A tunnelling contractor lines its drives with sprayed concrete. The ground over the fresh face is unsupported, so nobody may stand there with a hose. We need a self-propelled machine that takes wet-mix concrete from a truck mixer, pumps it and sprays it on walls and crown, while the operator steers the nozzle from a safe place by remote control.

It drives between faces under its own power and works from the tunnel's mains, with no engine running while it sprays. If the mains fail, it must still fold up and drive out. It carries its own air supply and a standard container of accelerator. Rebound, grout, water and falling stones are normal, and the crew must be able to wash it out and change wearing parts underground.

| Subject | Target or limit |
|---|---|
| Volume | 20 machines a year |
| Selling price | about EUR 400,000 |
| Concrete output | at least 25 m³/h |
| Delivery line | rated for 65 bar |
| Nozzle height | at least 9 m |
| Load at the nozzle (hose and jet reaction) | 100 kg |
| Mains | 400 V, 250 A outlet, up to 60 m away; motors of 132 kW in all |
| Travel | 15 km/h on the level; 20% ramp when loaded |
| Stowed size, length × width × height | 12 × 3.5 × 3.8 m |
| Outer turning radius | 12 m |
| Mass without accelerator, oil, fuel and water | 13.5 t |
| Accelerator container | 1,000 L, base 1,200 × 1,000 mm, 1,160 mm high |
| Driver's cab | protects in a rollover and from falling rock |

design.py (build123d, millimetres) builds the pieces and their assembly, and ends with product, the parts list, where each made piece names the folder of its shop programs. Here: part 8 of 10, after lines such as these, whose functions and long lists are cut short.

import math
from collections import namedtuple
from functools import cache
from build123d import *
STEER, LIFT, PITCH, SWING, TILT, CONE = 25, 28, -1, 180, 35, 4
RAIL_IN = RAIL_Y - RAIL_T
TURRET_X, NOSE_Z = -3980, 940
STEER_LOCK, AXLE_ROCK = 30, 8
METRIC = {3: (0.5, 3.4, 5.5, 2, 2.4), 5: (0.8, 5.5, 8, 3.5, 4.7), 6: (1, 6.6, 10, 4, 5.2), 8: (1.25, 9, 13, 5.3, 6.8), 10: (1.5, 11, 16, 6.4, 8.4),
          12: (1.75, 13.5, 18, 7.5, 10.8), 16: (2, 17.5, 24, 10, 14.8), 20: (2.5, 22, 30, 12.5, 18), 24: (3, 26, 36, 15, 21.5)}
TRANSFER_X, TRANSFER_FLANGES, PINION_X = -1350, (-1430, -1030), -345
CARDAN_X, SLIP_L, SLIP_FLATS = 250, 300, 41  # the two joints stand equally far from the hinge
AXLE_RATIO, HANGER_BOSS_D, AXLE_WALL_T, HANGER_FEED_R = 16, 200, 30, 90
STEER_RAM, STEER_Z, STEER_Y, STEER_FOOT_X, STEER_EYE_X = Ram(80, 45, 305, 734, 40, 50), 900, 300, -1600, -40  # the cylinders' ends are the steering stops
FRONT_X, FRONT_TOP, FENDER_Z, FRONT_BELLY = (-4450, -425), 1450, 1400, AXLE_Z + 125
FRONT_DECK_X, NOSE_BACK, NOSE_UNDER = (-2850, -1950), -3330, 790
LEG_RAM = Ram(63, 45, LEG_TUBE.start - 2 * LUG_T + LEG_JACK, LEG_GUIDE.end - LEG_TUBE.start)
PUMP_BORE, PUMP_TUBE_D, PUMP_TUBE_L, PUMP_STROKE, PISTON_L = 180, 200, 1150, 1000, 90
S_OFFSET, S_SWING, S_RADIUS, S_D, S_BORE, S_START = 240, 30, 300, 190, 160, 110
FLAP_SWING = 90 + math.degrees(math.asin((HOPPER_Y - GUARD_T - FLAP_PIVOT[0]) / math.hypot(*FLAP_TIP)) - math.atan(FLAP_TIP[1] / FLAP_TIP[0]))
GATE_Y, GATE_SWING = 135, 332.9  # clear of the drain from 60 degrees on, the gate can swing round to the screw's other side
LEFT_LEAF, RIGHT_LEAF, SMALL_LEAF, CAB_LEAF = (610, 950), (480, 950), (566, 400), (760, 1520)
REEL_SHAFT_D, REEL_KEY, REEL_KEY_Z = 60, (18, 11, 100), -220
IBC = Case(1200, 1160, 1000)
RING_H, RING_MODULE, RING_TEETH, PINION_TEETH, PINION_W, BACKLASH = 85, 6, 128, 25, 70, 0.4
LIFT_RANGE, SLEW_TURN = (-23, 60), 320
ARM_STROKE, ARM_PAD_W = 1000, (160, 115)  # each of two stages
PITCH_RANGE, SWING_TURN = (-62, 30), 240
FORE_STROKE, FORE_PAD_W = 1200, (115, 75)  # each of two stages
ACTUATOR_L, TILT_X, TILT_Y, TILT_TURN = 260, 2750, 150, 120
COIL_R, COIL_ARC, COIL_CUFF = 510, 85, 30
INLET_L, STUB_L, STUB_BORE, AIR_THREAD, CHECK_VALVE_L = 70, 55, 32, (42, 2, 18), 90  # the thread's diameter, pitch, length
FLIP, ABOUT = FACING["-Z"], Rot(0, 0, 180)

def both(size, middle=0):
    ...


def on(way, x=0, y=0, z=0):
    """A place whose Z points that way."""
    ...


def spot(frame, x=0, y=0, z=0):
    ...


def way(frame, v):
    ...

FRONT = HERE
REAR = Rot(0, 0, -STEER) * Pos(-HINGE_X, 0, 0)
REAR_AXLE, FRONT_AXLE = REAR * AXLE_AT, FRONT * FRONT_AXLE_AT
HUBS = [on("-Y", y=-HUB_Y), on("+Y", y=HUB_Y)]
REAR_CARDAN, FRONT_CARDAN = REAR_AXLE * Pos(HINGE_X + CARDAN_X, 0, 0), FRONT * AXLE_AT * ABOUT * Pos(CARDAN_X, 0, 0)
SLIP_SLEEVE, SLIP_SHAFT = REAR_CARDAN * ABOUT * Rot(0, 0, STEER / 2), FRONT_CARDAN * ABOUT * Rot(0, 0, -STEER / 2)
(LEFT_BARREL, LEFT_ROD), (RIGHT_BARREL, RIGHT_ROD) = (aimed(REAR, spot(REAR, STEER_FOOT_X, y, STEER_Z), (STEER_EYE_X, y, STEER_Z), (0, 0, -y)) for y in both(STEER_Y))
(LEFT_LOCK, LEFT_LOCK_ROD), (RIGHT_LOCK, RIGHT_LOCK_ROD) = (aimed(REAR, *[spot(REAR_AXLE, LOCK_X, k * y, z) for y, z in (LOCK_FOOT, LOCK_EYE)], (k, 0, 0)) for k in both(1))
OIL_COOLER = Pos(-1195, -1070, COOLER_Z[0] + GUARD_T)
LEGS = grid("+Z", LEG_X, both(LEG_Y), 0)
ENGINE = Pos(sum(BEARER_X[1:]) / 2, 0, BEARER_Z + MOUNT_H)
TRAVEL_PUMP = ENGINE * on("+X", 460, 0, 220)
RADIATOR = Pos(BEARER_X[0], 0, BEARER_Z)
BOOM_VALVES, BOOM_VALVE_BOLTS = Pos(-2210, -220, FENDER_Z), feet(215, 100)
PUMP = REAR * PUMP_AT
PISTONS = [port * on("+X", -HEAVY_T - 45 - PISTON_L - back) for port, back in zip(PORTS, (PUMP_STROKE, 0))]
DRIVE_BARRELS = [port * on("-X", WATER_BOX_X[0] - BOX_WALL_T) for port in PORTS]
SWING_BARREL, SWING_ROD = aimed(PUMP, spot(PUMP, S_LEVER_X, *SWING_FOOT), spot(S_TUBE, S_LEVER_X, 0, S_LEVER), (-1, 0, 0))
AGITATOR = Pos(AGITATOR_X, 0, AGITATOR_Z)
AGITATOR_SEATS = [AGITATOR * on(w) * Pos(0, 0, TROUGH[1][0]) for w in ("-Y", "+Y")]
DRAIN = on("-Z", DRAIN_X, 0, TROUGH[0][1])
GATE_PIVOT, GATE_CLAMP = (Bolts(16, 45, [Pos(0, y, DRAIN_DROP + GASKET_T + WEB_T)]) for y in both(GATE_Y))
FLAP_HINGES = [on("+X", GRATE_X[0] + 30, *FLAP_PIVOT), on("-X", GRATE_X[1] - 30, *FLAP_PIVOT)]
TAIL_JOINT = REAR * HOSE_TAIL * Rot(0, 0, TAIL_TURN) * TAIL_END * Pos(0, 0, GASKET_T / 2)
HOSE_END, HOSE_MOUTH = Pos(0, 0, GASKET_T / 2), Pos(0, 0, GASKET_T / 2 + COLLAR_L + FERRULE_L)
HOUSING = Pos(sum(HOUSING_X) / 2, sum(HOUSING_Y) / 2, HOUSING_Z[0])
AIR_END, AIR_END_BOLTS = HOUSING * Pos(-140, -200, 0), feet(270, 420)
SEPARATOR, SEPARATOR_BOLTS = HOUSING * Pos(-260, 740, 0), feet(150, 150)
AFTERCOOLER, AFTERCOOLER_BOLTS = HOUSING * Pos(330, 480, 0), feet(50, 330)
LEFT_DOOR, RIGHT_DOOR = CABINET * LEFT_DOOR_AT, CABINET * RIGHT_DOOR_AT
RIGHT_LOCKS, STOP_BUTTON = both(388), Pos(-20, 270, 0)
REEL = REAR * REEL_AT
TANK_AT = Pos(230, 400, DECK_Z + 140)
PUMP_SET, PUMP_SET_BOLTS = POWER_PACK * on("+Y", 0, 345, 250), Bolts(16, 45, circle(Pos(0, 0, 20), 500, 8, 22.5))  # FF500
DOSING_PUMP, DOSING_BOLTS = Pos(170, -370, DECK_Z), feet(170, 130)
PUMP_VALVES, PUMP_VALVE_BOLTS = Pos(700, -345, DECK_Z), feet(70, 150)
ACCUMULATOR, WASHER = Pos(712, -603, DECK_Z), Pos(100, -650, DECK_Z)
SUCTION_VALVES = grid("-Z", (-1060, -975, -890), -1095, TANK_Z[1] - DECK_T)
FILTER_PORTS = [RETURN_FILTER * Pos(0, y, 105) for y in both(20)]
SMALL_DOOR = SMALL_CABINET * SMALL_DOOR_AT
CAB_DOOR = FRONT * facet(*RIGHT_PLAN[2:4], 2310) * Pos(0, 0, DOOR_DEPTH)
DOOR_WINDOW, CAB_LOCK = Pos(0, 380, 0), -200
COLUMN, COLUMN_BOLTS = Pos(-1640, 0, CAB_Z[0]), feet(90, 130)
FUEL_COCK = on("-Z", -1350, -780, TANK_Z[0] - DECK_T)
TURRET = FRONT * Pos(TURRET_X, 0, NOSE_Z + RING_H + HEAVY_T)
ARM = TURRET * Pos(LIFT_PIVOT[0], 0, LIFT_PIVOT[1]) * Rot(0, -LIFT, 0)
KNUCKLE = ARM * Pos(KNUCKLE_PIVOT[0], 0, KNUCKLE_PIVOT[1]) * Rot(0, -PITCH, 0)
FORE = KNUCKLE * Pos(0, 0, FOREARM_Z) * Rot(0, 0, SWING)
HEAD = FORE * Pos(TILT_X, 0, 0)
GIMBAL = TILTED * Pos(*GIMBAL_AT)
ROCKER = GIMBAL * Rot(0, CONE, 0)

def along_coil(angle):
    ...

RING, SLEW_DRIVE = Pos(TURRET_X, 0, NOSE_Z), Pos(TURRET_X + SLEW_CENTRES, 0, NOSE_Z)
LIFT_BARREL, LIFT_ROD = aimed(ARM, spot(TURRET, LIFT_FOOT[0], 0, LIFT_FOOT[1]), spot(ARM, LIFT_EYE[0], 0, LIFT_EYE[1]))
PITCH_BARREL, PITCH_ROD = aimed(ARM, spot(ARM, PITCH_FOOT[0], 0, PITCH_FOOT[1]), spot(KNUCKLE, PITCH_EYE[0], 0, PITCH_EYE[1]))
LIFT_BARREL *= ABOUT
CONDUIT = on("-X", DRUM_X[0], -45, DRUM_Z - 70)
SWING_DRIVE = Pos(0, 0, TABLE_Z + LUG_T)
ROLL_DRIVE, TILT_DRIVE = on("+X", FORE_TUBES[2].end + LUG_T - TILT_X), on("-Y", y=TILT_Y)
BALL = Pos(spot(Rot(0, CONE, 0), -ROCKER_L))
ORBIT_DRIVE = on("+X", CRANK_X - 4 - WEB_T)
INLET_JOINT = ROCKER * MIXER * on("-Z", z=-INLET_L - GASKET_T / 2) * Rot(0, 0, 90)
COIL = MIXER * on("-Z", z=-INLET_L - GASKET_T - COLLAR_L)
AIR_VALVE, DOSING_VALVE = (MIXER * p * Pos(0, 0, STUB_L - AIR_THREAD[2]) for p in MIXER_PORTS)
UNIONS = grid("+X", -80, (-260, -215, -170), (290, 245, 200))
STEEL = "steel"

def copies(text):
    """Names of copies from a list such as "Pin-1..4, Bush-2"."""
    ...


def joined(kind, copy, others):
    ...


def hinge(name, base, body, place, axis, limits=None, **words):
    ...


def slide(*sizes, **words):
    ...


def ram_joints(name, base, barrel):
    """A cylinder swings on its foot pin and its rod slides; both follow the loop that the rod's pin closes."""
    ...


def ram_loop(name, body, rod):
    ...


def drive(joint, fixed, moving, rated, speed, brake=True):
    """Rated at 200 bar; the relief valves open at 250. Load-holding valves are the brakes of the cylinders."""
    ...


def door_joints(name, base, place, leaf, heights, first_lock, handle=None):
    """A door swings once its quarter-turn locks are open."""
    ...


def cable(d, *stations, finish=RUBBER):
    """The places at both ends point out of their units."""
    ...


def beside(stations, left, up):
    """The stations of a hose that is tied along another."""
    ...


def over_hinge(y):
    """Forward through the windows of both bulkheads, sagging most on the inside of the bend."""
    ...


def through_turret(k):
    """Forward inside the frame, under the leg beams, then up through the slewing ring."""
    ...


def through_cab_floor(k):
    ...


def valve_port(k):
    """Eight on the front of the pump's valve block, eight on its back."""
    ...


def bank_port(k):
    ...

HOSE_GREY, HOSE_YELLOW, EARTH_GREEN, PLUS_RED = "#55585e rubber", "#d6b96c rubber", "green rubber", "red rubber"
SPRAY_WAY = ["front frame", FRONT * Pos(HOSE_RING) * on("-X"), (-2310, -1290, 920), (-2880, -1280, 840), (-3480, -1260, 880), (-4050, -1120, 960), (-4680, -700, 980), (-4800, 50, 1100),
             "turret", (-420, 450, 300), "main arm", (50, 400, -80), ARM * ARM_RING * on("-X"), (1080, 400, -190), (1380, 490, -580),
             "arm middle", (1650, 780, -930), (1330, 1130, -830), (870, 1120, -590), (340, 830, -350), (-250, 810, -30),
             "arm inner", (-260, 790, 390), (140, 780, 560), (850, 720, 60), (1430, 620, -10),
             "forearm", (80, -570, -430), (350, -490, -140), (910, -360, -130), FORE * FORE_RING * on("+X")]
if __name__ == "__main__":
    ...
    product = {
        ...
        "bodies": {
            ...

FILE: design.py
            "knuckle": copies("Swing table-1, Pitch lug-1..2, Knuckle left cheek-1, Knuckle right cheek-1, Knuckle web-1, Union plate-1, Encoder-2, Bolt M6x12-85..86, Swing drive-1, Bolt M16x90-13..20, "
                "Inclinometer-2, Bolt M6x12-87..88, Knuckle pin-1, Bolt M8x25-60..63, Grease nipple-19..20, Pitch pin-2, Hose union-1..9, Thin nut M22-9..17"),
            "forearm": copies("Swing ring-1, Forearm outer section-1, Forearm tail plate-1, Forearm collar-1, Forearm saddle-1, Lamp stalk-1, Hose ring-2, Forearm first rod-1, "
                "Bolt M16x45-60, Pad shim-9..12, Grease nipple-21, Forearm outer pad-5..8, Bolt M8x16-21..28, Forearm outer scraper-1..2, Bolt M16x45-62..67, Forearm guard-1, Bolt M6x12-121..124, "
                "Pipe comb-1..2, Oil pipe-1..5, Bolt M10x35-65..68, Work lamp-3, Bolt M8x25-64..65, Lock nut M8-16..17"),
            "forearm middle": copies("Forearm middle section-1, Forearm cylinder plate-1, Forearm outer pad-1..4, Bolt M6x12-89..104, Forearm first barrel-1, Forearm second barrel-1, "
                "Bolt M10x35-57..64, Pad shim-13..16, Forearm inner pad-5..8, Bolt M8x16-29..36, Forearm inner scraper-1..2"),
            "forearm inner": copies("Forearm second rod-1, Forearm inner section-1, Forearm flange-1, Forearm inner pad-1..4, Bolt M6x12-105..120, Bolt M16x45-61, Rotary actuator-1, "
                "Bolt M12x35-81..86"),
            "roll bracket": copies("Actuator shaft-1, Roll bracket-1, Bolt M12x35-87..98, Rotary actuator-2"),
            "tilt arm": copies("Actuator shaft-2, Tilt arm-1, Gimbal bracket-1, Orbit bracket-1, Bolt M12x35-99..106, Joint yoke-2, Bolt M8x25-78..81, Orbit motor-1"),
            "nozzle": copies("Rocker-1, Mixer hanger-1..2, Mixer body-1, Air stub-2, Air stub-1, Ball ring outer-1, Joint yoke-1, Bolt M8x25-66..69, Injector-1, Shaft seal-3..4, Mixer inlet-1, "
                "Nozzle-1, Nozzle ring-1, Bolt M8x25-70..77, Hose guard-1, Hose end-1, Hose coupling-1..2, Bolt M12x45-29..30, Check valve-1..2"),
            "orbit crank": copies("Ball ring inner-1, Orbit shaft-1, Orbit crank-1, Bolt M8x25-82, Crank dowel-1"),
            "gimbal cross": copies("Joint cross-1"),
            "left lock barrel": copies("Swing barrel-2"),
            "left lock rod": copies("Swing rod-2"),
            "right lock barrel": copies("Swing barrel-3"),
            "right lock rod": copies("Swing rod-3"),
        },
        "joins": [
            # Welds are MAG fillets
            *joined("weld", "Rear bulkhead-1", "Rear rail-1"),
            *joined("weld", "Rear rail-2", "Rear bulkhead-1"),
            *joined("weld", "Transfer wall-1", "Rear rail-1..2"),
            *joined("weld", "Axle wall-1", "Rear rail-1..2"),
            *joined("weld", "Axle wall-2", "Rear rail-1..2"),
            *joined("weld", "Rear tongue-1", "Rear bulkhead-1"),
            *joined("weld", "Rear tongue-2", "Rear bulkhead-1"),
            *joined("weld", "Rear tongue-3", "Rear bulkhead-1"),
            *joined("weld", "Rear tongue-4", "Rear bulkhead-1"),
            *joined("weld", "Steering anchor-1", "Rear rail-2, Transfer wall-1"),
            *joined("weld", "Steering anchor-2", "Rear rail-2, Transfer wall-1"),
            *joined("weld", "Steering anchor-3", "Rear rail-1, Transfer wall-1"),
            *joined("weld", "Steering anchor-4", "Rear rail-1, Transfer wall-1"),
            *joined("weld", "Swing anchor-1", "Rear rail-1"),
            *joined("weld", "Swing anchor-2", "Rear rail-1"),
            *joined("weld", "Swing anchor-3", "Rear rail-2"),
            *joined("weld", "Swing anchor-4", "Rear rail-2"),
            *joined("weld", "Rear deck-1", "Rear rail-1..2"),
            *joined("weld", "Rear splash plate-1", "Rear rail-1, Rear deck-1"),
            *joined("weld", "Rear splash plate-2", "Rear rail-2, Rear deck-1"),
            *joined("weld", "Tail plate-1", "Rear rail-1, Rear deck-1"),
            *joined("weld", "Tail plate-2", "Rear rail-2, Rear deck-1"),
            *joined("weld", "Deck beam-1", "Rear rail-1, Rear deck-1"),
            *joined("weld", "Deck beam-2", "Rear rail-2, Rear deck-1"),
            *joined("weld", "Deck beam-3", "Rear deck-1, Deck beam-1"),
            *joined("weld", "Deck beam-4", "Rear deck-1, Deck beam-2"),
            *joined("weld", "Rear skirt-1", "Rear deck-1, Rear splash plate-1, Tail plate-1"),
            *joined("weld", "Rear skirt-2", "Rear deck-1, Rear splash plate-2, Tail plate-2"),
            *joined("weld", "Cooler box-1", "Rear rail-1, Rear splash plate-1"),
            *joined("weld", "Cooler roof-1", "Rear rail-1, Rear splash plate-1, Cooler box-1"),
            *joined("weld", "Reel pedestal-1", "Rear deck-1"),
            *joined("weld", "Pedestal cap-1", "Reel pedestal-1"),
            *joined("weld", "Guide arm-1", "Reel pedestal-1"),
            *joined("weld", "Guide bar-1", "Guide arm-1"),
            *joined("weld", "Guide bar-2", "Guide arm-1"),
            *joined("weld", "Guide end-1", "Guide bar-1..2"),
            *joined("weld", "Tank bearer-1", "Rear deck-1"),
            *joined("weld", "Tank bearer-2", "Rear deck-1"),
            *joined("weld", "Pipe bracket-1", "Rear skirt-1"),
            *joined("weld", "Pipe bracket-2", "Rear skirt-1"),
            *joined("weld", "Pipe outrigger-1", "Rear rail-1"),
            *joined("weld", "Hanger boss-1", "Axle hanger-1"),
            *joined("press", "Axle bush-1", "Hanger boss-1"),
            *joined("weld", "Hanger boss-2", "Axle hanger-2"),
            *joined("press", "Axle bush-2", "Hanger boss-2"),
            *joined("weld", "Front bulkhead-1", "Front rail-1"),
            *joined("weld", "Front rail-2", "Front bulkhead-1"),
            *joined("weld", "Front wall-1", "Front rail-1..2"),
            *joined("weld", "Front wall-2", "Front rail-1..2"),
            *joined("weld", "Engine bearer-1", "Front rail-1..2"),
            *joined("weld", "Engine bearer-2", "Front rail-1..2"),
            *joined("weld", "Engine bearer-3", "Front rail-1..2"),
            *joined("weld", "Leg beam-1", "Front rail-1..2"),
            *joined("weld", "Nose plate-1", "Front rail-1..2, Leg beam-1"),
            *joined("weld", "Front tongue-1", "Front bulkhead-1"),
            *joined("weld", "Front tongue-2", "Front bulkhead-1"),
            *joined("weld", "Steering arm-1", "Front bulkhead-1"),
            *joined("weld", "Steering arm-2", "Front bulkhead-1"),
            *joined("weld", "Steering arm-3", "Front bulkhead-1"),
            *joined("weld", "Steering arm-4", "Front bulkhead-1"),
            *joined("weld", "Axle seat-1", "Front rail-1"),
            *joined("weld", "Axle seat-2", "Front rail-2"),
            *joined("weld", "Cab bracket-1", "Front rail-1"),
            *joined("weld", "Cab bracket-2", "Front rail-2"),
            *joined("weld", "Cab bracket-3", "Front rail-1"),
            *joined("weld", "Cab bracket-4", "Front rail-2"),
            *joined("weld", "Front deck-1", "Front rail-1..2, Front wall-1..2"),
            *joined("weld", "Front fender-1", "Front rail-1, Front deck-1"),
            *joined("weld", "Front fender-2", "Front rail-2, Front deck-1"),
            *joined("weld", "Front skirt-1", "Front fender-1"),
            *joined("weld", "Front skirt-2", "Front fender-2"),
            *joined("weld", "Rest post-1", "Front deck-1"),
            *joined("weld", "Rest post-2", "Front deck-1"),
            *joined("weld", "Rest post-3", "Rest post-1..2"),
            *joined("weld", "Leg beam-2", "Front rail-1..2, Nose plate-1"),
            *joined("weld", "Leg beam-3", "Front rail-1..2, Nose plate-1"),
            *joined("weld", "Leg web-1", "Front rail-1, Nose plate-1"),
            *joined("weld", "Leg web-2", "Front rail-1, Nose plate-1"),
            *joined("weld", "Leg web-3", "Front rail-2, Nose plate-1"),
            *joined("weld", "Leg web-4", "Front rail-2, Nose plate-1"),
            *joined("weld", "Leg guide-1", "Leg web-1..2"),
            *joined("weld", "Leg guide-2", "Leg web-3..4"),
            *joined("weld", "Leg cap-1", "Leg guide-1"),
            *joined("weld", "Leg cap-2", "Leg guide-2"),
            *joined("weld", "Step cheek-1", "Front rail-2"),
            *joined("weld", "Step cheek-2", "Front rail-2"),
            *joined("weld", "Tread-1", "Step cheek-1..2"),
            *joined("weld", "Tread-2", "Step cheek-1..2"),
            *joined("weld", "Tread-3", "Step cheek-1..2"),
            *joined("weld", "Tread-4", "Step cheek-1..2"),
            *joined("weld", "Tread-5", "Step cheek-1..2"),
            *joined("weld", "Tank outrigger-1", "Front rail-1"),
            *joined("weld", "Tank outrigger-2", "Front rail-1"),
            *joined("weld", "Tank back-1", "Tank outrigger-1..2"),
            *joined("weld", "Tank partition-1", "Tank back-1"),
            *joined("weld", "Fuel tank shell-1", "Tank back-1, Tank partition-1"),
            *joined("weld", "Fuel tank floor-1", "Tank back-1, Tank partition-1, Fuel tank shell-1"),
            *joined("weld", "Oil tank shell-1", "Tank back-1, Tank partition-1"),
            *joined("weld", "Oil tank floor-1", "Tank back-1, Tank partition-1, Oil tank shell-1"),
            *joined("weld", "Weld boss-2", "Fuel tank shell-1"),
            *joined("weld", "Weld boss-3", "Fuel tank shell-1"),
            *joined("weld", "Weld boss-4", "Fuel tank shell-1"),
            *joined("weld", "Weld boss-5", "Fuel tank shell-1"),
            *joined("weld", "Weld boss-6", "Fuel tank shell-1"),
            *joined("weld", "Weld boss-7", "Fuel tank shell-1"),
            *joined("weld", "Weld boss-8", "Oil tank shell-1"),
            *joined("weld", "Weld boss-9", "Oil tank shell-1"),
            *joined("weld", "Weld boss-10", "Oil tank shell-1"),
            *joined("weld", "Weld boss-11", "Oil tank shell-1"),
            *joined("weld", "Weld boss-12", "Oil tank shell-1"),
            *joined("weld", "Weld boss-13", "Oil tank shell-1"),
            *joined("weld", "Weld boss-14", "Oil tank shell-1"),
            *joined("weld", "Weld boss-15", "Oil tank shell-1"),
            *joined("weld", "Oil tank shell-1", "Weld boss-16..19, Weld boss-1"),
            *joined("weld", "Oil tank shell-1", "Tank apron-1..2"),
            *joined("weld", "Tank partition-1", "Tank apron-1..2"),
            *joined("weld", "Tank apron-3", "Tank partition-1, Oil tank floor-1"),
            *joined("weld", "Tank top-1", "Tank back-1, Tank partition-1, Fuel tank shell-1, Oil tank shell-1"),
            *joined("weld", "Cabinet plinth-1", "Tank top-1"),
            *joined("press", "Hinge bush-1", "Front tongue-1"),
            *joined("press", "Hinge bush-2", "Front tongue-1"),
            *joined("press", "Hinge bush-3", "Front tongue-2"),
            *joined("press", "Hinge bush-4", "Front tongue-2"),
            *joined("snap", "Plate grommet-1", "Step cheek-2"),
            *joined("weld", "Leg foot-1", "Leg-1"),
            *joined("weld", "Leg collar-3", "Leg foot-1"),
            *joined("weld", "Leg-1", "Leg strip-1..4"),
            *joined("weld", "Leg collar-1", "Leg guide-1"),
            *joined("weld", "Leg foot-2", "Leg-2"),
            *joined("weld", "Leg collar-4", "Leg foot-2"),
            *joined("weld", "Leg-2", "Leg strip-5..8"),
            *joined("weld", "Leg collar-2", "Leg guide-2"),
            *joined("weld", "Hopper front wall-1", "Trough-1"),
            *joined("weld", "Hopper back wall-1", "Trough-1"),
            *joined("weld", "Hopper flange-1", "Trough-1, Hopper front wall-1, Hopper back wall-1"),
            *joined("weld", "Hopper side-1", "Hopper flange-1, Hopper rib-1, Hopper lug-1"),
            *joined("weld", "Hopper side-2", "Hopper flange-1, Hopper rib-2, Hopper lug-2"),
            *joined("weld", "Hopper back-1", "Hopper flange-1, Hopper side-1..2"),
            *joined("weld", "Splash guard-1", "Hopper flange-1, Hopper side-1..2"),
            *joined("weld", "Grate ledge-1", "Hopper side-1"),
            *joined("weld", "Grate ledge-2", "Hopper side-2"),
            *joined("weld", "Grate ledge-3", "Hopper side-1"),
            *joined("weld", "Grate ledge-4", "Hopper side-2"),
            *joined("weld", "Cylinder register-1", "Hopper front wall-1"),
            *joined("weld", "Cylinder register-2", "Hopper front wall-1"),
            *joined("weld", "Pump bracket-1", "Hopper front wall-1"),
            *joined("weld", "Pump bracket-2", "Hopper front wall-1"),
            *joined("weld", "Hopper cheek-1", "Hopper front wall-1, Hopper flange-1"),
            *joined("weld", "Hopper cheek-2", "Hopper front wall-1, Hopper flange-1"),
            *joined("weld", "Swing anchor-5", "Hopper cheek-2"),
            *joined("weld", "Swing anchor-6", "Hopper cheek-2"),
            *joined("weld", "Large collar-1", "Trough-1"),
            *joined("weld", "Drain flange-1", "Large collar-1"),
            *joined("weld", "Drain lever-1", "Drain gate-1"),
            *joined("weld", "S-tube socket-1", "S-tube-1"),
            *joined("weld", "S-tube journal-1", "S-tube-1"),
            *joined("weld", "S-tube arm-1", "S-tube socket-1"),
            *joined("weld", "S-tube hub-1", "S-tube arm-1"),
            *joined("press", "Outlet seal-2", "Outlet housing-1"),
            *joined("press", "Outlet seal-1", "Outlet housing-1"),
            *joined("press", "Outlet bush-1", "Outlet housing-1"),
            *joined("press", "Shaft seal-1", "Shaft housing-1"),
            *joined("press", "Shaft seal-2", "Shaft housing-1"),
            *joined("press", "Shaft bush-1", "Shaft housing-1"),
            *joined("weld", "Lever arm-1", "Lever hub-1"),
            *joined("weld", "Lever arm-2", "Lever hub-1"),
            *joined("weld", "Water box tub-1", "Water box back-1"),
            *joined("weld", "Water box front-1", "Water box tub-1"),
            *joined("weld", "Water box bracket-1", "Water box front-1"),
            *joined("weld", "Water box bracket-2", "Water box front-1"),
            *joined("weld", "Cylinder register-3", "Water box back-1"),
            *joined("weld", "Cylinder register-4", "Water box back-1"),
            *joined("press", "Cylinder gasket-1", "Cylinder register-1"),
            *joined("press", "Cylinder gasket-2", "Cylinder register-2"),
            *joined("press", "Cylinder gasket-3", "Cylinder register-3"),
            *joined("press", "Cylinder gasket-4", "Cylinder register-4"),
            *joined("weld", "Suction valve-1", "Water box tub-1"),
            *joined("weld", "Agitator paddle-1", "Agitator tube-1"),
            *joined("weld", "Agitator paddle-2", "Agitator tube-1"),
            *joined("weld", "Agitator paddle-3", "Agitator tube-1"),
            *joined("weld", "Agitator paddle-4", "Agitator tube-1"),
            *joined("weld", "Agitator paddle-5", "Agitator tube-1"),
            *joined("weld", "Agitator paddle-6", "Agitator tube-1"),
            *joined("weld", "Agitator paddle-7", "Agitator tube-1"),
            *joined("weld", "Agitator paddle-8", "Agitator tube-1"),
            *joined("press", "Agitator seal-1", "Agitator housing-1"),
            *joined("press", "Agitator bush-1", "Agitator housing-1"),
            *joined("press", "Agitator seal-2", "Agitator housing-2"),
            *joined("press", "Agitator bush-2", "Agitator housing-2"),
            *joined("weld", "Grate bearer-1", "Grate bar-1..12, Hopper lug-3"),
            *joined("weld", "Grate bearer-2", "Grate bar-1..12, Hopper lug-4"),
            *joined("weld", "Hopper rib-3", "Grate bar-13..17, Hopper lug-5"),
            *joined("weld", "Hopper rib-4", "Grate bar-13..17, Hopper lug-6"),
            *joined("glue", "Large gasket-1", "Drain flange-1"),
            *joined("weld", "Vibrator stand-1", "Grate bar-9..12"),
            *joined("weld", "Skid end beam-1", "Skid floor-1"),
            *joined("weld", "Skid end beam-2", "Skid floor-1"),
            *joined("weld", "Skid long beam-1", "Skid floor-1, Skid end beam-1..2"),
            *joined("weld", "Skid long beam-2", "Skid floor-1, Skid end beam-1..2"),
            *joined("weld", "Skid long beam-3", "Skid floor-1, Skid end beam-1..2"),
            *joined("weld", "Housing post-1", "Skid floor-1"),
            *joined("weld", "Housing post-2", "Skid floor-1"),
            *joined("weld", "Housing post-3", "Skid floor-1"),
            *joined("weld", "Housing post-4", "Skid floor-1"),
            *joined("weld", "Housing roof-1", "Housing post-1..4"),
            *joined("press", "Clinch nut-1", "Housing post-1"),
            *joined("press", "Clinch nut-2", "Housing post-1"),
            *joined("press", "Clinch nut-3", "Housing post-1"),
            *joined("press", "Clinch nut-4", "Housing post-1"),
            *joined("press", "Clinch nut-5", "Housing post-2"),
            *joined("press", "Clinch nut-6", "Housing post-2"),
            *joined("press", "Clinch nut-7", "Housing post-2"),
            *joined("press", "Clinch nut-8", "Housing post-2"),
            *joined("press", "Clinch nut-9", "Housing post-3"),
            *joined("press", "Clinch nut-10", "Housing post-3"),
            *joined("press", "Clinch nut-11", "Housing post-3"),
            *joined("press", "Clinch nut-12", "Housing post-3"),
            *joined("press", "Clinch nut-13", "Housing post-4"),
            *joined("press", "Clinch nut-14", "Housing post-4"),
            *joined("press", "Clinch nut-15", "Housing post-4"),
            *joined("press", "Clinch nut-16", "Housing post-4"),
            *joined("press", "Reel shaft-1", "Reel bearing ring-1"),
            *joined("weld", "Reel web-1", "Reel shaft-1"),
            *joined("weld", "Reel drum-1", "Reel web-1"),
            *joined("weld", "Reel outer disc-1", "Reel drum-1"),
            *joined("weld", "Reel inner disc-1", "Reel shaft-1, Reel drum-1"),
            *joined("weld", "Reel spoke-1", "Reel inner disc-1"),
            *joined("weld", "Reel spoke-2", "Reel inner disc-1"),
            *joined("weld", "Reel spoke-3", "Reel inner disc-1"),
            *joined("weld", "Reel spoke-4", "Reel inner disc-1"),
            *joined("weld", "Reel spoke-5", "Reel inner disc-1"),
            *joined("weld", "Reel spoke-6", "Reel inner disc-1"),
            *joined("weld", "Reel spoke-7", "Reel outer disc-1"),
            *joined("weld", "Reel spoke-8", "Reel outer disc-1"),
            *joined("weld", "Reel spoke-9", "Reel outer disc-1"),
            *joined("weld", "Reel spoke-10", "Reel outer disc-1"),
            *joined("weld", "Reel spoke-11", "Reel outer disc-1"),
            *joined("weld", "Reel spoke-12", "Reel outer disc-1"),
            *joined("weld", "Reel rim-1", "Reel spoke-1..6"),
            *joined("weld", "Reel rim-2", "Reel spoke-7..12"),
            *joined("press", "Slip ring rotor-1", "Reel shaft-1"),
            *joined("press", "Clinch nut-17", "Gear plate-1"),
            *joined("press", "Clinch nut-18", "Gear plate-1"),
            *joined("press", "Clinch nut-19", "Gear plate-1"),
            *joined("press", "Clinch nut-20", "Gear plate-1"),
            *joined("press", "Clinch nut-21", "Gear plate-1"),
            *joined("press", "Clinch nut-22", "Gear plate-1"),
            *joined("press", "Clinch nut-23", "Gear plate-1"),
            *joined("press", "Clinch nut-24", "Gear plate-1"),
            *joined("press", "Clinch nut-25", "Gear plate-1"),
            *joined("press", "Clinch nut-26", "Gear plate-1"),
            *joined("press", "Clinch nut-27", "Gear plate-1"),
            *joined("press", "Clinch nut-28", "Gear plate-1"),
            *joined("weld", "Main cabinet shell-1", "Gear plate-1"),
            *joined("weld", "Main cabinet roof-1", "Main cabinet shell-1"),
            *joined("weld", "Main cabinet roof-2", "Main cabinet shell-1"),
            *joined("weld", "Main cabinet face-1", "Main cabinet shell-1, Main cabinet roof-1..2"),
            *joined("glue", "Entry seal-1", "Main cabinet shell-1"),
            *joined("snap", "Power supply-1", "DIN rail-1"),
            *joined("snap", "Safety relay-1", "DIN rail-1"),
            *joined("snap", "Spray controller-1", "DIN rail-1"),
            *joined("weld", "Vent hood-1", "Left door-1"),
            *joined("weld", "Weld boss-20", "Left door-1"),
            *joined("glue", "Left door seal-1", "Left door-1"),
            *joined("weld", "Hinge post-1", "Main cabinet face-1"),
            *joined("weld", "Hinge post-2", "Main cabinet face-1"),
            *joined("weld", "Hinge sleeve-1", "Left door-1"),
            *joined("weld", "Hinge sleeve-2", "Left door-1"),
            *joined("weld", "Weld boss-21", "Right door-1"),
            *joined("glue", "Right door seal-1", "Right door-1"),
            *joined("weld", "Hinge post-3", "Main cabinet face-1"),
            *joined("weld", "Hinge post-4", "Main cabinet face-1"),
            *joined("weld", "Hinge sleeve-3", "Right door-1"),
            *joined("weld", "Hinge sleeve-4", "Right door-1"),
            *joined("weld", "Suction valve-2", "Oil tank floor-1"),
            *joined("weld", "Suction valve-3", "Oil tank floor-1"),
            *joined("weld", "Suction valve-4", "Oil tank floor-1"),
            *joined("weld", "Suction valve-5", "Fuel tank floor-1"),
            *joined("weld", "Filler cap-1", "Tank top-1"),
            *joined("weld", "Filler cap-2", "Tank top-1"),
            *joined("press", "Clinch nut-29", "Control plate-1"),
            *joined("press", "Clinch nut-30", "Control plate-1"),
            *joined("weld", "Small cabinet shell-1", "Control plate-1"),
            *joined("weld", "Small cabinet roof-1", "Small cabinet shell-1"),
            *joined("weld", "Small cabinet roof-2", "Small cabinet shell-1"),
            *joined("weld", "Small cabinet face-1", "Small cabinet shell-1, Small cabinet roof-1..2"),
            *joined("snap", "Grommet-1", "Small cabinet shell-1"),
            *joined("snap", "Grommet-2", "Small cabinet shell-1"),
            *joined("snap", "Grommet-3", "Small cabinet shell-1"),
            *joined("glue", "Small door seal-1", "Small door-1"),
            *joined("weld", "Hinge post-5", "Small cabinet face-1"),
            *joined("weld", "Hinge post-6", "Small cabinet face-1"),
            *joined("weld", "Hinge sleeve-5", "Small door-1"),
            *joined("weld", "Hinge sleeve-6", "Small door-1"),
            *joined("weld", "Post foot-1", "Cab floor-1, Cab post-1"),
            *joined("weld", "Post foot-2", "Cab floor-1, Cab post-2"),
            *joined("weld", "Post foot-3", "Cab floor-1, Cab post-3"),
            *joined("weld", "Post foot-4", "Cab floor-1, Cab post-4"),
            *joined("weld", "Cab bow-1", "Cab post-1..2"),
            *joined("weld", "Cab bow-2", "Cab post-3..4"),
            *joined("weld", "Cab left wall-1", "Cab floor-1, Cab post-1, Cab post-3"),
            *joined("weld", "Cab right wall-1", "Cab floor-1, Cab post-2, Cab post-4"),
            *joined("weld", "Cab end wall-1", "Cab floor-1, Cab left wall-1, Cab right wall-1"),
            *joined("weld", "Cab end wall-2", "Cab floor-1, Cab left wall-1, Cab right wall-1"),
            *joined("weld", "Cab roof-1", "Cab bow-1..2, Cab left wall-1, Cab right wall-1, Cab end wall-1..2"),
            *joined("snap", "Plate grommet-2", "Cab floor-1"),
            *joined("glue", "Cab door seal-1", "Cab door-1"),
            *joined("weld", "Hinge post-7", "Cab right wall-1"),
            *joined("weld", "Hinge post-8", "Cab right wall-1"),
            *joined("weld", "Hinge sleeve-7", "Cab door-1"),
            *joined("weld", "Hinge sleeve-8", "Cab door-1"),
            *joined("glue", "End seal-1", "Cab door-1"),
            *joined("glue", "End glass-1", "End seal-1"),
            *joined("glue", "Side seal-1", "Cab left wall-1"),
            *joined("glue", "Side glass-1", "Side seal-1"),
            *joined("glue", "Quarter seal-1", "Cab left wall-1"),
            *joined("glue", "Quarter seal-2", "Cab right wall-1"),
            *joined("glue", "Quarter glass-1", "Quarter seal-1"),
            *joined("glue", "Quarter glass-2", "Quarter seal-2"),
            *joined("glue", "Corner seal-1", "Cab left wall-1"),
            *joined("glue", "Corner seal-2", "Cab right wall-1"),
            *joined("glue", "Corner glass-1", "Corner seal-1"),
            *joined("glue", "Corner glass-2", "Corner seal-2"),
            *joined("glue", "End seal-2", "Cab end wall-1"),
            *joined("glue", "End seal-3", "Cab end wall-2"),
            *joined("glue", "End glass-2", "End seal-2"),
            *joined("glue", "End glass-3", "End seal-3"),
            *joined("weld", "Lift foot lug-1", "Turret base-1"),
            *joined("weld", "Lift foot lug-2", "Turret base-1"),
            *joined("weld", "Turret cheek-1", "Turret base-1"),
            *joined("weld", "Turret cheek-2", "Turret base-1"),
            *joined("weld", "Turret web-1", "Turret base-1, Turret cheek-1..2"),
            *joined("weld", "Turret web-2", "Turret base-1, Turret cheek-1..2, Lift foot lug-1..2"),
            *joined("weld", "Turret web-3", "Turret base-1, Turret cheek-1..2, Lift foot lug-1..2"),
            *joined("weld", "Arm tail plate-1", "Arm outer section-1"),
            *joined("weld", "Arm collar-1", "Arm outer section-1"),
            *joined("weld", "Trunnion doubler-1", "Arm outer section-1"),
            *joined("weld", "Trunnion doubler-2", "Arm outer section-1"),
            *joined("weld", "Trunnion boss-1", "Trunnion doubler-1"),
            *joined("weld", "Trunnion boss-2", "Trunnion doubler-2"),
            *joined("weld", "Lift doubler-1", "Arm outer section-1"),
            *joined("weld", "Lift lug-1", "Lift doubler-1"),
            *joined("weld", "Lift lug-2", "Lift doubler-1"),
            *joined("weld", "Hose ring-1", "Arm outer section-1"),
            *joined("press", "Trunnion bush-1", "Trunnion boss-1"),
            *joined("press", "Trunnion bush-2", "Trunnion boss-2"),
            *joined("weld", "Arm cylinder plate-1", "Arm middle section-1"),
            *joined("glue", "Arm outer scraper-1", "Arm outer section-1"),
            *joined("glue", "Arm outer scraper-2", "Arm outer section-1"),
            *joined("weld", "Arm end plate-1", "Arm inner section-1"),
            *joined("weld", "Arm head cheek-1", "Arm inner section-1"),
            *joined("weld", "Arm head cheek-2", "Arm inner section-1"),
            *joined("weld", "Knuckle boss-1", "Arm head cheek-1..2"),
            *joined("weld", "Drum yoke-1", "Arm head cheek-1..2"),
            *joined("weld", "Drum-1", "Drum yoke-1"),
            *joined("weld", "Drum ring-1", "Drum-1"),
            *joined("press", "Knuckle bush-1", "Arm head cheek-1"),
            *joined("press", "Knuckle bush-2", "Arm head cheek-2"),
            *joined("glue", "Arm inner scraper-1", "Arm middle section-1"),
            *joined("glue", "Arm inner scraper-2", "Arm middle section-1"),
            *joined("weld", "Pitch foot lug-1", "Drum cover-1"),
            *joined("weld", "Pitch foot lug-2", "Drum cover-1"),
            *joined("weld", "Hose conduit-1", "Drum cover-1"),
            *joined("weld", "Pitch lug-1", "Swing table-1"),
            *joined("weld", "Pitch lug-2", "Swing table-1"),
            *joined("weld", "Knuckle left cheek-1", "Swing table-1"),
            *joined("weld", "Knuckle right cheek-1", "Swing table-1"),
            *joined("weld", "Knuckle web-1", "Swing table-1, Pitch lug-1..2, Knuckle left cheek-1, Knuckle right cheek-1"),
            *joined("weld", "Union plate-1", "Knuckle left cheek-1"),
            *joined("weld", "Forearm tail plate-1", "Forearm outer section-1"),
            *joined("weld", "Forearm collar-1", "Forearm outer section-1"),
            *joined("weld", "Forearm saddle-1", "Forearm outer section-1"),
            *joined("weld", "Lamp stalk-1", "Forearm outer section-1"),
            *joined("weld", "Hose ring-2", "Forearm outer section-1"),
            *joined("weld", "Forearm cylinder plate-1", "Forearm middle section-1"),
            *joined("glue", "Forearm outer scraper-1", "Forearm outer section-1"),
            *joined("glue", "Forearm outer scraper-2", "Forearm outer section-1"),
            *joined("weld", "Forearm flange-1", "Forearm inner section-1"),
            *joined("glue", "Forearm inner scraper-1", "Forearm middle section-1"),
            *joined("glue", "Forearm inner scraper-2", "Forearm middle section-1"),
            *joined("solder", "Oil pipe-1", "Pipe comb-1"),
            *joined("solder", "Oil pipe-2", "Pipe comb-1"),
            *joined("solder", "Oil pipe-3", "Pipe comb-1"),
            *joined("solder", "Oil pipe-4", "Pipe comb-1"),
            *joined("solder", "Oil pipe-5", "Pipe comb-1"),
            *joined("solder", "Pipe comb-2", "Forearm outer section-1, Oil pipe-1..5"),
            *joined("weld", "Gimbal bracket-1", "Tilt arm-1"),
            *joined("weld", "Orbit bracket-1", "Tilt arm-1"),
            *joined("weld", "Mixer hanger-1", "Rocker-1"),
            *joined("weld", "Mixer hanger-2", "Rocker-1"),
            *joined("weld", "Mixer body-1", "Mixer hanger-1..2"),
            *joined("weld", "Mixer body-1", "Air stub-1..2"),
            *joined("press", "Ball ring outer-1", "Rocker-1"),
            *joined("press", "Shaft seal-3", "Injector-1"),
            *joined("press", "Shaft seal-4", "Injector-1"),
            *joined("crimp", "Hose guard-1", "Hose end-1"),
            *joined("clamp", "Hose coupling-1", "Mixer inlet-1, Hose end-1"),
            *joined("clamp", "Hose coupling-2", "Mixer inlet-1, Hose end-1"),
            *joined("clamp", "Hose coupling-3", "Hose tail-1, Hose end-2"),
            *joined("clamp", "Hose coupling-4", "Hose tail-1, Hose end-2"),
            *joined("press", "Crank dowel-1", "Ball ring inner-1, Orbit crank-1"),
            *joined("clamp", "Large coupling-1", "Outlet housing-1, Outlet elbow-1"),
            *joined("clamp", "Large coupling-2", "Outlet housing-1, Outlet elbow-1"),
            *joined("weld", "Small collar-1", "Side pipe-1"),
            *joined("weld", "Small collar-2", "Side pipe-1"),
            *joined("clamp", "Small coupling-1", "Small collar-1, Taper pipe-1"),
            *joined("clamp", "Small coupling-2", "Small collar-1, Taper pipe-1"),
            *joined("clamp", "Small coupling-3", "Small collar-2, Hose tail-1"),
            *joined("clamp", "Small coupling-4", "Small collar-2, Hose tail-1"),
            *joined("weld", "Large collar-2", "Cross pipe-1"),
            *joined("weld", "Large collar-3", "Cross pipe-1"),
            *joined("clamp", "Large coupling-3", "Outlet elbow-1, Large collar-2"),
            *joined("clamp", "Large coupling-4", "Outlet elbow-1, Large collar-2"),
            *joined("clamp", "Large coupling-5", "Large collar-3, Line elbow-1"),
            *joined("clamp", "Large coupling-6", "Large collar-3, Line elbow-1"),
            *joined("clamp", "Large coupling-7", "Taper pipe-1, Line elbow-1"),
            *joined("clamp", "Large coupling-8", "Taper pipe-1, Line elbow-1"),
        ],
        "joints": [
            hinge("steer", "rear frame", "front frame", FRONT * Pos(0, 0, STEER_Z), "+Z", both(STEER_LOCK, -STEER)),
            *ram_joints("left steering", "rear frame", LEFT_BARREL),
            *ram_joints("right steering", "rear frame", RIGHT_BARREL),
            hinge("axle rock", "rear frame", "rear axle", REAR_AXLE, "+X", both(AXLE_ROCK), holds_by="load"),
            *ram_joints("left lock", "rear frame", LEFT_LOCK),  # they float for driving; shut off, they keep the frame level under the boom
            *ram_joints("right lock", "rear frame", RIGHT_LOCK),
            hinge("rear left wheel", "rear axle", "rear left wheel", REAR_AXLE * HUBS[0], "+Z"),
            hinge("rear right wheel", "rear axle", "rear right wheel", REAR_AXLE * HUBS[1], "-Z"),
            hinge("front right wheel", "front frame", "front right wheel", FRONT_AXLE * HUBS[0], "-Z"),
            hinge("front left wheel", "front frame", "front left wheel", FRONT_AXLE * HUBS[1], "+Z"),
            hinge("rear drive line", "rear frame", "rear drive line", REAR_AXLE * Pos(TRANSFER_X, 0, 0), "+X"),
            hinge("propeller cross", "rear drive line", "propeller cross", REAR_CARDAN, "+Z"),
            hinge("slip sleeve", "propeller cross", "slip sleeve", SLIP_SLEEVE, "+Y"),
            slide("slip", "slip sleeve", "slip shaft", SLIP_SLEEVE * Pos(CARDAN_X, 0, 0), "+X"),
            hinge("front cross", "slip shaft", "front cross", SLIP_SHAFT, "+Y"),
            hinge("front drive line", "front frame", "front drive line", FRONT_AXLE * Pos(PINION_X, 0, 0), "-X"),

            slide("left leg", "front frame", "left leg", FRONT * LEGS[0] * Pos(0, 0, NOSE_Z), "-Z", (0, LEG_RAM.stroke)),
            slide("right leg", "front frame", "right leg", FRONT * LEGS[1] * Pos(0, 0, NOSE_Z), "-Z", (0, LEG_RAM.stroke)),
            slide("left piston", "rear frame", "left piston", PUMP * PISTONS[0], "+Z", (0, PUMP_STROKE)),
            slide("right piston", "rear frame", "right piston", PUMP * PISTONS[1], "+Z", (-PUMP_STROKE, 0)),
            hinge("S-tube", "rear frame", "S-tube", PUMP, "+X", (0, 2 * S_SWING)),
            *ram_joints("S-tube", "rear frame", SWING_BARREL),
            hinge("agitator", "rear frame", "agitator", PUMP * AGITATOR, "+Y"),
            hinge("grate flap", "rear frame", "grate flap", PUMP * FLAP_HINGES[0], "-Z", (0, FLAP_SWING), holds_by="hand"),
            hinge("drain clamp", "rear frame", "drain clamp", PUMP * DRAIN * GATE_CLAMP.places[0], "+Z", (0, 360)) | {"type": "screw", "pitch": METRIC[GATE_CLAMP.d][0]},
            hinge("drain gate", "rear frame", "drain gate", PUMP * DRAIN * GATE_PIVOT.places[0], "+Z", (0, GATE_SWING), after={"drain clamp": 360}, holds_by=["Tommy screw-1", "Drain gate-1"]),
            *door_joints("left door", "rear frame", LEFT_DOOR, LEFT_LEAF, 0, 1),
            *door_joints("right door", "rear frame", RIGHT_DOOR, RIGHT_LEAF, RIGHT_LOCKS, 2),
            *door_joints("small door", "front frame", SMALL_DOOR, SMALL_LEAF, 0, 4),
            *door_joints("cab door", "front frame", CAB_DOOR, CAB_LEAF, CAB_LOCK, 5, "Cab handle-1"),
            hinge("reel", "rear frame", "reel", REEL, "+Z"),
            hinge("slew", "front frame", "turret", TURRET, "+Z", (0, SLEW_TURN), after={"swing": SWING}),  # out over the right side, which unwinds the spraying hoses from the turret
            hinge("slew pinion", "front frame", "slew pinion", FRONT * SLEW_DRIVE, "+Z"),
            hinge("lift", "turret", "main arm", ARM, "-Y", [a - LIFT for a in LIFT_RANGE], after={"swing": SWING, "slew": 180}),
            *ram_joints("lift", "turret", LIFT_BARREL),
            slide("arm stage 1", "main arm", "arm middle", ARM, "+X", (0, ARM_STROKE), after={"swing": SWING, "slew": 180}),
            slide("arm stage 2", "arm middle", "arm inner", ARM, "+X", (0, ARM_STROKE), after={"swing": SWING, "slew": 180}),
            hinge("pitch", "arm inner", "knuckle", KNUCKLE, "-Y", [a - PITCH for a in PITCH_RANGE], after={"swing": SWING, "slew": 180}),
            *ram_joints("pitch", "arm inner", PITCH_BARREL),
            hinge("swing", "knuckle", "forearm", KNUCKLE * SWING_DRIVE, "+Z", (-5, SWING_TURN)),
            slide("forearm stage 1", "forearm", "forearm middle", FORE, "+X", (0, FORE_STROKE)),
            slide("forearm stage 2", "forearm middle", "forearm inner", FORE, "+X", (0, FORE_STROKE)),
            hinge("head roll", "forearm inner", "roll bracket", HEAD * ROLL_DRIVE, "+Z", both(180), after={"forearm stage 1": 600}),
            hinge("head tilt", "roll bracket", "tilt arm", HEAD, "-Y", both(TILT_TURN, TILT)),
            hinge("orbit", "tilt arm", "orbit crank", GIMBAL * ORBIT_DRIVE, "+Z"),
            hinge("nod", "tilt arm", "gimbal cross", ROCKER, "+Y"),
            hinge("wag", "gimbal cross", "nozzle", ROCKER, "+Z"),
        ],
        "stops": [
            {"joint": "axle rock", "at": -AXLE_ROCK, "between": ["Axle housing-1", "Rear rail-1"]},
            {"joint": "axle rock", "at": AXLE_ROCK, "between": ["Axle housing-1", "Rear rail-2"]},
            {"joint": "grate flap", "at": 0, "between": ["Grate bar-13", "Grate bearer-1"]},
            {"joint": "grate flap", "at": FLAP_SWING, "between": ["Grate bar-13", "Hopper side-2"]},
        ],
        "loops": [
            ram_loop("left lock", "rear axle", LEFT_LOCK_ROD),
            ram_loop("right lock", "rear axle", RIGHT_LOCK_ROD),
            ram_loop("left steering", "front frame", LEFT_ROD),
            ram_loop("right steering", "front frame", RIGHT_ROD),
            *[{"between": ["front cross", "front drive line"], "at": spot(FRONT_CARDAN, z=z), "axis": way(FRONT, "+Z")} for z in both(51)],
            ram_loop("S-tube", "S-tube", SWING_ROD),
            ram_loop("lift", "main arm", LIFT_ROD),
            ram_loop("pitch", "knuckle", PITCH_ROD),
            {"between": ["nozzle", "orbit crank"], "type": "ball", "at": spot(GIMBAL * BALL), "axis": way(GIMBAL, "+X")},
        ],
        "couples": [
            *[{"follows": f"{axle} {hand} wheel", "drive": f"{axle} drive line", "ratio": 1 / AXLE_RATIO, "between": [f"Axle hub-{k + 1}", f"Axle pinion-{k // 2 + 1}"], "unit": True}
              for k, (axle, hand) in enumerate((("rear", "left"), ("rear", "right"), ("front", "right"), ("front", "left")))],
            {"follows": "slew pinion", "drive": "slew", "ratio": -RING_TEETH / PINION_TEETH, "between": ["Slew pinion-1", "Slewing ring outer-1"]},
        ],
        "drives": [
            drive("steer", "Steering barrel-1", "Steering rod-1", 40000, 12),  # one cylinder pushes, the other pulls
            drive("rear drive line", "Transfer box-1", "Transfer shaft-1", 1650, 3600) | {"peak": 1730},  # at 400 and 420 bar in low gear, 7.6 km/h; high gear gives 20 km/h
            drive("left leg", "Leg barrel-1", "Leg rod-1", 62000, 80),
            drive("right leg", "Leg barrel-2", "Leg rod-2", 62000, 80),
            drive("left piston", "Drive barrel-1", "Drive rod-1", 127000, 350, brake=False),
            drive("right piston", "Drive barrel-2", "Drive rod-2", 127000, 350, brake=False),
            drive("S-tube", "Swing barrel-1", "Swing rod-1", 6000, 300, brake=False),
            drive("agitator", "Agitator motor-1", "Agitator shaft-1", 500, 150, brake=False),
            drive("reel", "Reel drive-1", "Reel drive sleeve-1", 500, 60),
            drive("slew", "Slew gearmotor-1", "Slew shaft-1", 16000, 5),
            drive("lift", "Lift barrel-1", "Lift rod-1", 73000, 4),  # on its shortest lever, 301
            drive("arm stage 1", "Arm first rod-1", "Arm first barrel-1", 42000, 200),
            drive("arm stage 2", "Arm second barrel-1", "Arm second rod-1", 42000, 200),
            drive("forearm stage 1", "Forearm first rod-1", "Forearm first barrel-1", 12800, 300),
            drive("forearm stage 2", "Forearm second barrel-1", "Forearm second rod-1", 12800, 300),
            drive("pitch", "Pitch barrel-1", "Pitch rod-1", 23000, 6),
            drive("swing", "Swing drive-1", "Swing ring-1", 14500, 8),  # the worm passes 40%
            drive("head roll", "Rotary actuator-1", "Actuator shaft-1", 1100, 30),
            drive("head tilt", "Rotary actuator-2", "Actuator shaft-2", 1100, 30),
            drive("orbit", "Orbit motor-1", "Orbit shaft-1", 80, 300, brake=False),
        ],
        # Rails
        #   400 V, 250 A: trailing cable, slip ring, main breaker with earth-leakage trip. Soft starter 1 feeds the power pack (55 kW, 98 A), starter 2 the compressor
        #   (75 kW, 133 A) and its fan (3 A). The supply's earth, the frame and both doors each have a stud on the gear plate.
        #   24 V, 40 A: the rail power supply on mains; 28 V, 80 A from the alternator and two 135 Ah batteries when driving. The battery switch fuses starter (300 A)
        #   and controller (60 A); the terminal strip fuses each rear branch, and the controller limits its own outputs.
        #   24 V switched, 10 A: the safety relay. The stop buttons at cabinet and hopper, the cab's stop switch and the grate switch drop it; that opens both starters' contactors and takes
        #   the supply from the driver board and the boom's valves, whose holding valves and spring brakes then keep every axis where it is.
        #   Oil, 200 bar: the pump set on the power pack for boom, legs and concrete pump; the steering pump on the engine for steering, brakes and stowing the boom.
        #   Oil, 420 bar: the travel pump's closed circuit.
        # Drivers and inputs, each with its cable below
        #   Driver board, 4 x 1.3 A: piston valve and S-tube valve. Spray controller: its four commands, both stroke switches and, by one cable,
        #   the valves for dosing, agitator, reel and washer.
        #   Terminal strip: vibrator (8 A), oil cooler's fan (8 A), tail lamps.
        #   Vehicle controller: boom valve bank (slew, lift, arm stages, pitch, swing, forearm stages, roll, tilt, orbit, legs, axle lock), both inclinometers,
        #   the slew and swing encoders, engine, travel pump, display, grease pump, three work lamps (2 A each), side lamps and beacon.
        "cables": [
            # Concrete, air and accelerator
            cable(88, "rear frame", TAIL_JOINT * HOSE_MOUTH, "front frame",  # concrete
                  (-880, -1380, 240), (-1180, -1330, 240), (-1400, -1285, 520), (-1550, -1260, 790), *SPRAY_WAY, (1720, -220, 20), "nozzle",
                  *[ROCKER * COIL * along_coil(a) * FLIP for a in (COIL_ARC, 58, 32)], INLET_JOINT * HOSE_MOUTH, finish=HOSE_GREY),
            cable(36, "rear frame", REAR * AFTERCOOLER * on("-Y", 0, -305, 200), (-1590, -650, 1640), REAR * HOUSING * on("-Z", 270, -760), (-1800, -1090, 1090),  # air
                  (-1840, -1150, 830), (-2030, -1170, 670), (-2330, -1270, 620), "front frame", (-660, -1450, 500), (-900, -1470, 330), (-1130, -1460, 210), (-1380, -1420, 260),
                  (-1530, -1340, 480), (-1630, -1240, 760), *beside(SPRAY_WAY, -50, -38), (1680, -200, 110), "nozzle",
                  *[ROCKER * COIL * along_coil(a) * Pos(-out, 20, 0) * FLIP for a, out in ((COIL_ARC, 100), (55, 130), (30, 210))], ROCKER * AIR_VALVE * on("+X", -115, 0, CHECK_VALVE_L + 115),
                  ROCKER * AIR_VALVE * Pos(0, 0, CHECK_VALVE_L), finish=HOSE_YELLOW),
            cable(30, "rear frame", REAR * DOSING_PUMP * on("-X", -150, 0, 140), (-350, -300, 1540), (-1260, -400, 1360), (-1430, -360, 1320), (-1650, -460, 1370),  # accelerator
                  (-1800, -560, 1130), (-1810, -850, 1130), REAR * on("-X", -1900, -900, 1130), (-2100, -1080, 1020), (-2240, -1300, 920), "front frame", (-540, -1380, 760),
                  (-590, -1380, 480), (-760, -1400, 200), (-1150, -1390, 170), (-1410, -1330, 340), (-1580, -1200, 760), *beside(SPRAY_WAY, -61, -2), (1680, -240, 110),
                  "nozzle", *[ROCKER * COIL * along_coil(a) * Pos(-105, -20, 0) * FLIP for a in (COIL_ARC, 45)], ROCKER * DOSING_VALVE * on("+X", -100, 0, CHECK_VALVE_L + 100), ROCKER * DOSING_VALVE * Pos(0, 0, CHECK_VALVE_L), finish=HOSE_YELLOW),
            cable(36, "rear frame", REAR * TANK_AT * on("-Y", 0, 21 - IBC.depth / 2, 170), (160, -220, 1900), (-150, -130, 2100), (-270, -170, 1850),  # container to dosing pump
                  REAR * DOSING_PUMP * on("-X", -150, 0, 300), finish=HOSE_YELLOW),
            cable(60, "rear frame", REAR * AIR_END * on("+Y", -110, 660, 300), REAR * SEPARATOR * on("-Y", 10, -175, 300)),  # screw block to separator
            cable(50, "rear frame", REAR * SEPARATOR * on("+X", 175, 0, 620), REAR * AFTERCOOLER * on("-X", -60, 260, 620)),  # separator to aftercooler
            cable(26, "rear frame", REAR * SEPARATOR * on("+X", 175, 0, 110), REAR * AFTERCOOLER * on("-X", -60, 260, 110)),  # the compressor's oil, to its cooler
            cable(26, "rear frame", REAR * AFTERCOOLER * on("-X", -60, -230, 110), REAR * AIR_END * on("+X", 160, 450, 170)),  # and back into the screw block
            cable(60, "rear frame", REAR * PUMP_SET * on("-X", -100, 0, 330), (-1120, 490, 1730), (-1290, 260, 1490), (-1470, 230, 1240), *over_hinge(42)[:2], (10, -110, 1050),  # suction DN50, concrete pump
                  (-250, -480, 1010), (-470, -770, 650), (-800, -1010, 510), FRONT * SUCTION_VALVES[1] * Pos(0, 0, 150)),
            cable(60, "rear frame", REAR * PUMP_SET * on("-X", -85, 0, 550), (-1120, 680, 1720), (-1160, 430, 1580), (-1220, 190, 1530), (-1350, 30, 1350), *over_hinge(-22)[:2],  # suction DN50, boom
                  (50, -190, 1050), (-170, -520, 1010), (-400, -850, 690), (-720, -1050, 570), FRONT * SUCTION_VALVES[2] * Pos(0, 0, 150)),
            cable(36, "front frame", FRONT * SUCTION_VALVES[0] * Pos(0, 0, 150), (-1100, -1080, 730), (-1190, -1010, 700), (-1240, -860, 780), (-1120, -660, 790),  # suction, travel
                  (-990, -450, 880), (-760, -80, 730), FRONT * TRAVEL_PUMP * on("+X", 105, 0, 110)),
            cable(14, "front frame", FRONT * FUEL_COCK * Pos(0, 0, 150), (-1340, -720, 600), (-1320, -500, 840), FRONT * ENGINE * on("-Y", -100, -170, 180)),  # fuel
            cable(32, "rear frame", REAR_AXLE * on("-Y", TRANSFER_X + 420, -95, 255), (-1020, -220, 840), (-1300, -70, 1000), (-1570, 160, 970), *over_hinge(90),  # travel, forward
                  (-510, 70, 1150), (-510, -70, 1320), (-490, -380, 1210), FRONT * TRAVEL_PUMP * on("-Y", 0, -100, 120)),
            cable(32, "rear frame", REAR_AXLE * on("+Y", TRANSFER_X + 420, 95, 255), (-1110, 390, 930), *over_hinge(124), (-610, 190, 1010),  # travel, backward
                  FRONT * TRAVEL_PUMP * on("+Y", 0, 100, 120)),
            cable(26, "rear frame", REAR_AXLE * Pos(TRANSFER_X + 420, 0, 350), (-1070, 40, 1030), (-1510, 210, 1020), (-1840, 260, 1020), *over_hinge(236),  # the travel pump's case oil flushes the motor
                  (-540, 195, 1010), FRONT * TRAVEL_PUMP * on("+Y", 0, 100, 210)),
            cable(26, "rear frame", REAR_AXLE * on("-Y", TRANSFER_X + 255, -105, 255), (-1060, -450, 820), REAR * OIL_COOLER * on("+Y", 225, 60, 230)),  # and goes home through the cooler
            cable(20, "front frame", FRONT * TRAVEL_PUMP * on("-X", -105, 0, 110), (-970, 100, 1390), (-1500, 130, 1440), through_cab_floor(4),  # steering supply
                  FRONT * COLUMN * on("-X", -65, 0, 260)),
            cable(20, "left steering barrel", LEFT_BARREL * on("+Y", 68, 25, 130), "rear frame", (-1970, -270, 1150), (-1900, -10, 1170), *over_hinge(184), (-680, 80, 1130),  # steering, left
                  (-1070, 170, 1430), (-1580, -20, 1460), (-1760, -20, 1440), through_cab_floor(6), FRONT * COLUMN * on("-X", -65, -40, 200)),
            cable(20, "right steering barrel", RIGHT_BARREL * on("-Y", 68, -25, 130), "rear frame", *over_hinge(206), (-740, 150, 1130), (-1010, 200, 1400), (-1520, 230, 1440),  # steering, right
                  through_cab_floor(2), FRONT * COLUMN * on("-X", -65, 40, 200)),
            cable(10, "front frame", FRONT * COLUMN * on("-X", -65, 30, 150), through_cab_floor(1) * FLIP, (-1870, -50, 1400), (-1850, 70, 1080), (-2110, 60, 750),  # front brakes
                  FRONT_AXLE * Pos(0, -180, 150)),
            cable(10, "rear axle", REAR_AXLE * Pos(0, -180, 150), (-260, -340, 710), (-1480, -400, 1060), (-1840, -380, 1130), "rear frame", *over_hinge(-170),  # rear brakes
                  (-520, -100, 1140), (-1020, -130, 1390), (-1530, -50, 1440), (-1650, -10, 1430), through_cab_floor(7), FRONT * COLUMN * on("-X", -65, -30, 150)),
            cable(12, "rear frame", REAR_AXLE * on("+Y", TRANSFER_X + 120, 130, 200), (-1910, 40, 940), *over_hinge(-155), (-500, -60, 1150), (-1160, -140, 1460),  # parking brake and gear change
                  (-1750, -260, 1450), through_cab_floor(0), FRONT * COLUMN * on("-X", -65, 0, 175)),
            cable(16, "left lock barrel", LEFT_LOCK * on("-Y", 60, -25, 100), "rear frame", (170, -590, 1160), (110, -550, 1260), (-90, -460, 1340), (-1370, -400, 1250),  # axle lock, left
                  (-1860, -360, 1240), *over_hinge(-138), (-500, -140, 1140), (-720, -90, 1100), (-840, -170, 1200), (-1520, -220, 1220), (-1760, -290, 1450),
                  FRONT * BOOM_VALVES * on("+X", 195, -10, 62)),
            cable(16, "right lock barrel", RIGHT_LOCK * on("-Y", 60, -25, 100), "rear frame", (-110, 430, 1160), (-450, 250, 1340), (-550, 200, 1310), (-1240, -30, 1290),  # axle lock, right
                  (-1650, -50, 1370), (-1830, -120, 1390), *over_hinge(-119), (-530, -110, 1020), (-820, -230, 1060), (-1060, -240, 1180), (-1610, -380, 1400),
                  FRONT * BOOM_VALVES * on("+X", 195, -45, 62)),
            cable(22, "front frame", FRONT * TRAVEL_PUMP * on("-X", -55, 0, 275), (-520, -10, 1140), (-570, -70, 1190), (-730, -120, 1150), (-1030, -300, 1320),  # the engine's oil sets the legs and stows the boom without mains
                  (-1420, -320, 1420), (-2430, -380, 1460), (-2470, -270, 1460), FRONT * BOOM_VALVES * on("-X", -195, 0, 62)),
            cable(45, "front frame", FRONT * ENGINE * on("-Y", -270, -120, 550), FRONT * RADIATOR * on("+X", 50, -310, 600)),  # coolant
            cable(45, "front frame", FRONT * RADIATOR * on("+X", 50, 300, 180), (-1540, 280, 940), FRONT * ENGINE * on("+Y", -230, 170, 180)),
            cable(60, "front frame", FRONT * ENGINE * on("+X", 220, 215, 520), (-700, 320, 910), FRONT * Pos(-680, RAIL_IN - 30, FRONT_BELLY + 10), finish=STEEL),  # exhaust, down inside the right rail
            cable(30, "rear frame", REAR * PUMP_SET * on("+X", 85, 0, 550), (-660, 530, 1570), (-1270, 210, 1560), (-1350, 220, 1290), (-1620, 380, 1120), (-1850, 180, 1030),  # boom pressure
                  *over_hinge(157), (-760, -80, 1350), FRONT * BOOM_VALVES * on("+X", 195, 35, 62)),
            cable(30, "front frame", FRONT * BOOM_VALVES * on("-Y", 150, -75, 55), (-1920, -470, 1490), (-1590, -590, 1440), (-860, -620, 1440),  # boom return, to the filter
                  (-580, -610, 1400), (-510, -690, 1440), (-550, -780, 1510), FRONT * FILTER_PORTS[0]),
            cable(34, "rear frame", REAR * PUMP_SET * on("+X", 100, 0, 330), (-500, 300, 1530), (410, 10, 1480), REAR * PUMP_VALVES * on("+Y", -50, 130, 60)),  # pump pressure
            cable(24, "rear frame", REAR * PUMP_SET * on("+X", 55, 0, 740), (-660, 700, 1570), (-420, 280, 1550), (-320, 180, 1490), (430, -60, 1490),  # S-tube and agitator pressure
                  REAR * PUMP_VALVES * on("+Y", -50, 130, 115)),
            cable(34, "rear frame", valve_port(0), (-340, -250, 1540), (-740, -400, 1210), (-960, -390, 920), REAR * OIL_COOLER * on("+Y", 225, 60, 300)),  # return to the cooler
            cable(34, "rear frame", REAR * OIL_COOLER * on("+Y", -225, 60, 300), (-1260, -340, 930), (-1520, -160, 1170), *over_hinge(-72), (-600, -110, 1150),  # cooler to filter
                  (-650, -190, 1080), (-560, -250, 1010), (-330, -210, 1070), (-240, -320, 1200), (-450, -540, 1440), FRONT * FILTER_PORTS[1]),
            cable(32, "rear frame", valve_port(1), (210, -260, 1640), (-460, -150, 1580), (-520, -120, 1480), PUMP * DRIVE_BARRELS[0] * on("+X", 112, 0, 14)),  # left piston, rod side
            cable(32, "rear frame", valve_port(2), (480, -340, 1660), (450, -220, 1690), (480, -110, 1600), (410, -120, 1430), (170, -190, 1450), (-340, -130, 1490),  # right piston, rod side
                  (-490, 30, 1480), PUMP * DRIVE_BARRELS[1] * on("+X", 112, 0, 14)),
            cable(30, "rear frame", PUMP * DRIVE_BARRELS[0] * Pos(0, 0, 1115), PUMP * DRIVE_BARRELS[0] * on("+Y", 0, 120, 1235), PUMP * DRIVE_BARRELS[1] * Pos(0, 0, 1115)),  # one piston's oil drives the other out
            cable(26, "rear frame", valve_port(11), (880, -190, 1560), (810, 260, 1600), (880, 360, 1550), "S-tube barrel", SWING_BARREL * on("+X", 76.5, 0, 120)),  # S-tube
            cable(24, "rear frame", valve_port(15), (1050, 650, 1540), (1200, 660, 1330), PUMP * AGITATOR_SEATS[1] * on("-X", -43, 0, 200)),  # agitator
            cable(20, "rear frame", valve_port(5), REAR * DOSING_PUMP * on("+X", 60, 140, 220)),  # dosing pump
            cable(20, "rear frame", valve_port(7), (320, -560, 1850), REEL * on("-X", -50, -115, REEL_KEY_Z)),  # reel
            cable(20, "rear frame", valve_port(3), REAR * WASHER * on("+Y", 0, 50, 45)),  # washer
            cable(30, "rear frame", REAR * PUMP_VALVES * on("-Y", 12, -130, 55), REAR * ACCUMULATOR * on("+Y", 0, 45, 55)),  # accumulator
            cable(48, "front frame", bank_port(0), (-2450, 90, 1350), (-2700, 90, 1320), (-2780, -220, 1350), (-2650, -390, 1230), (-2610, -360, 1050), (-2700, -210, 950),  # sleeve with all lines to the knuckle, where they fan out to the unions
                  FRONT * on("-X", FRONT_DECK_X[0], -150, 950), *through_turret(0), "turret", (-130, -40, 150), (-215, -230, 290), (-130, -430, 390), "main arm",
                  (60, -430, -190), (360, -340, -340), (560, -320, -170), (370, -300, 10), "arm inner", (-40, -380, 130), (-230, -220, 230),
                  ARM * CONDUIT * Pos(0, 0, 440) * FLIP, ARM * CONDUIT * Pos(0, 0, -30) * FLIP, (720, -40, 220), (1240, 20, 240),
                  (1480, -120, 260), (1480, -380, 110), (1240, -460, 100), (1120, -360, 270), (1240, -210, 380), "knuckle", KNUCKLE * UNIONS[4] * on("-Z", z=-70)),
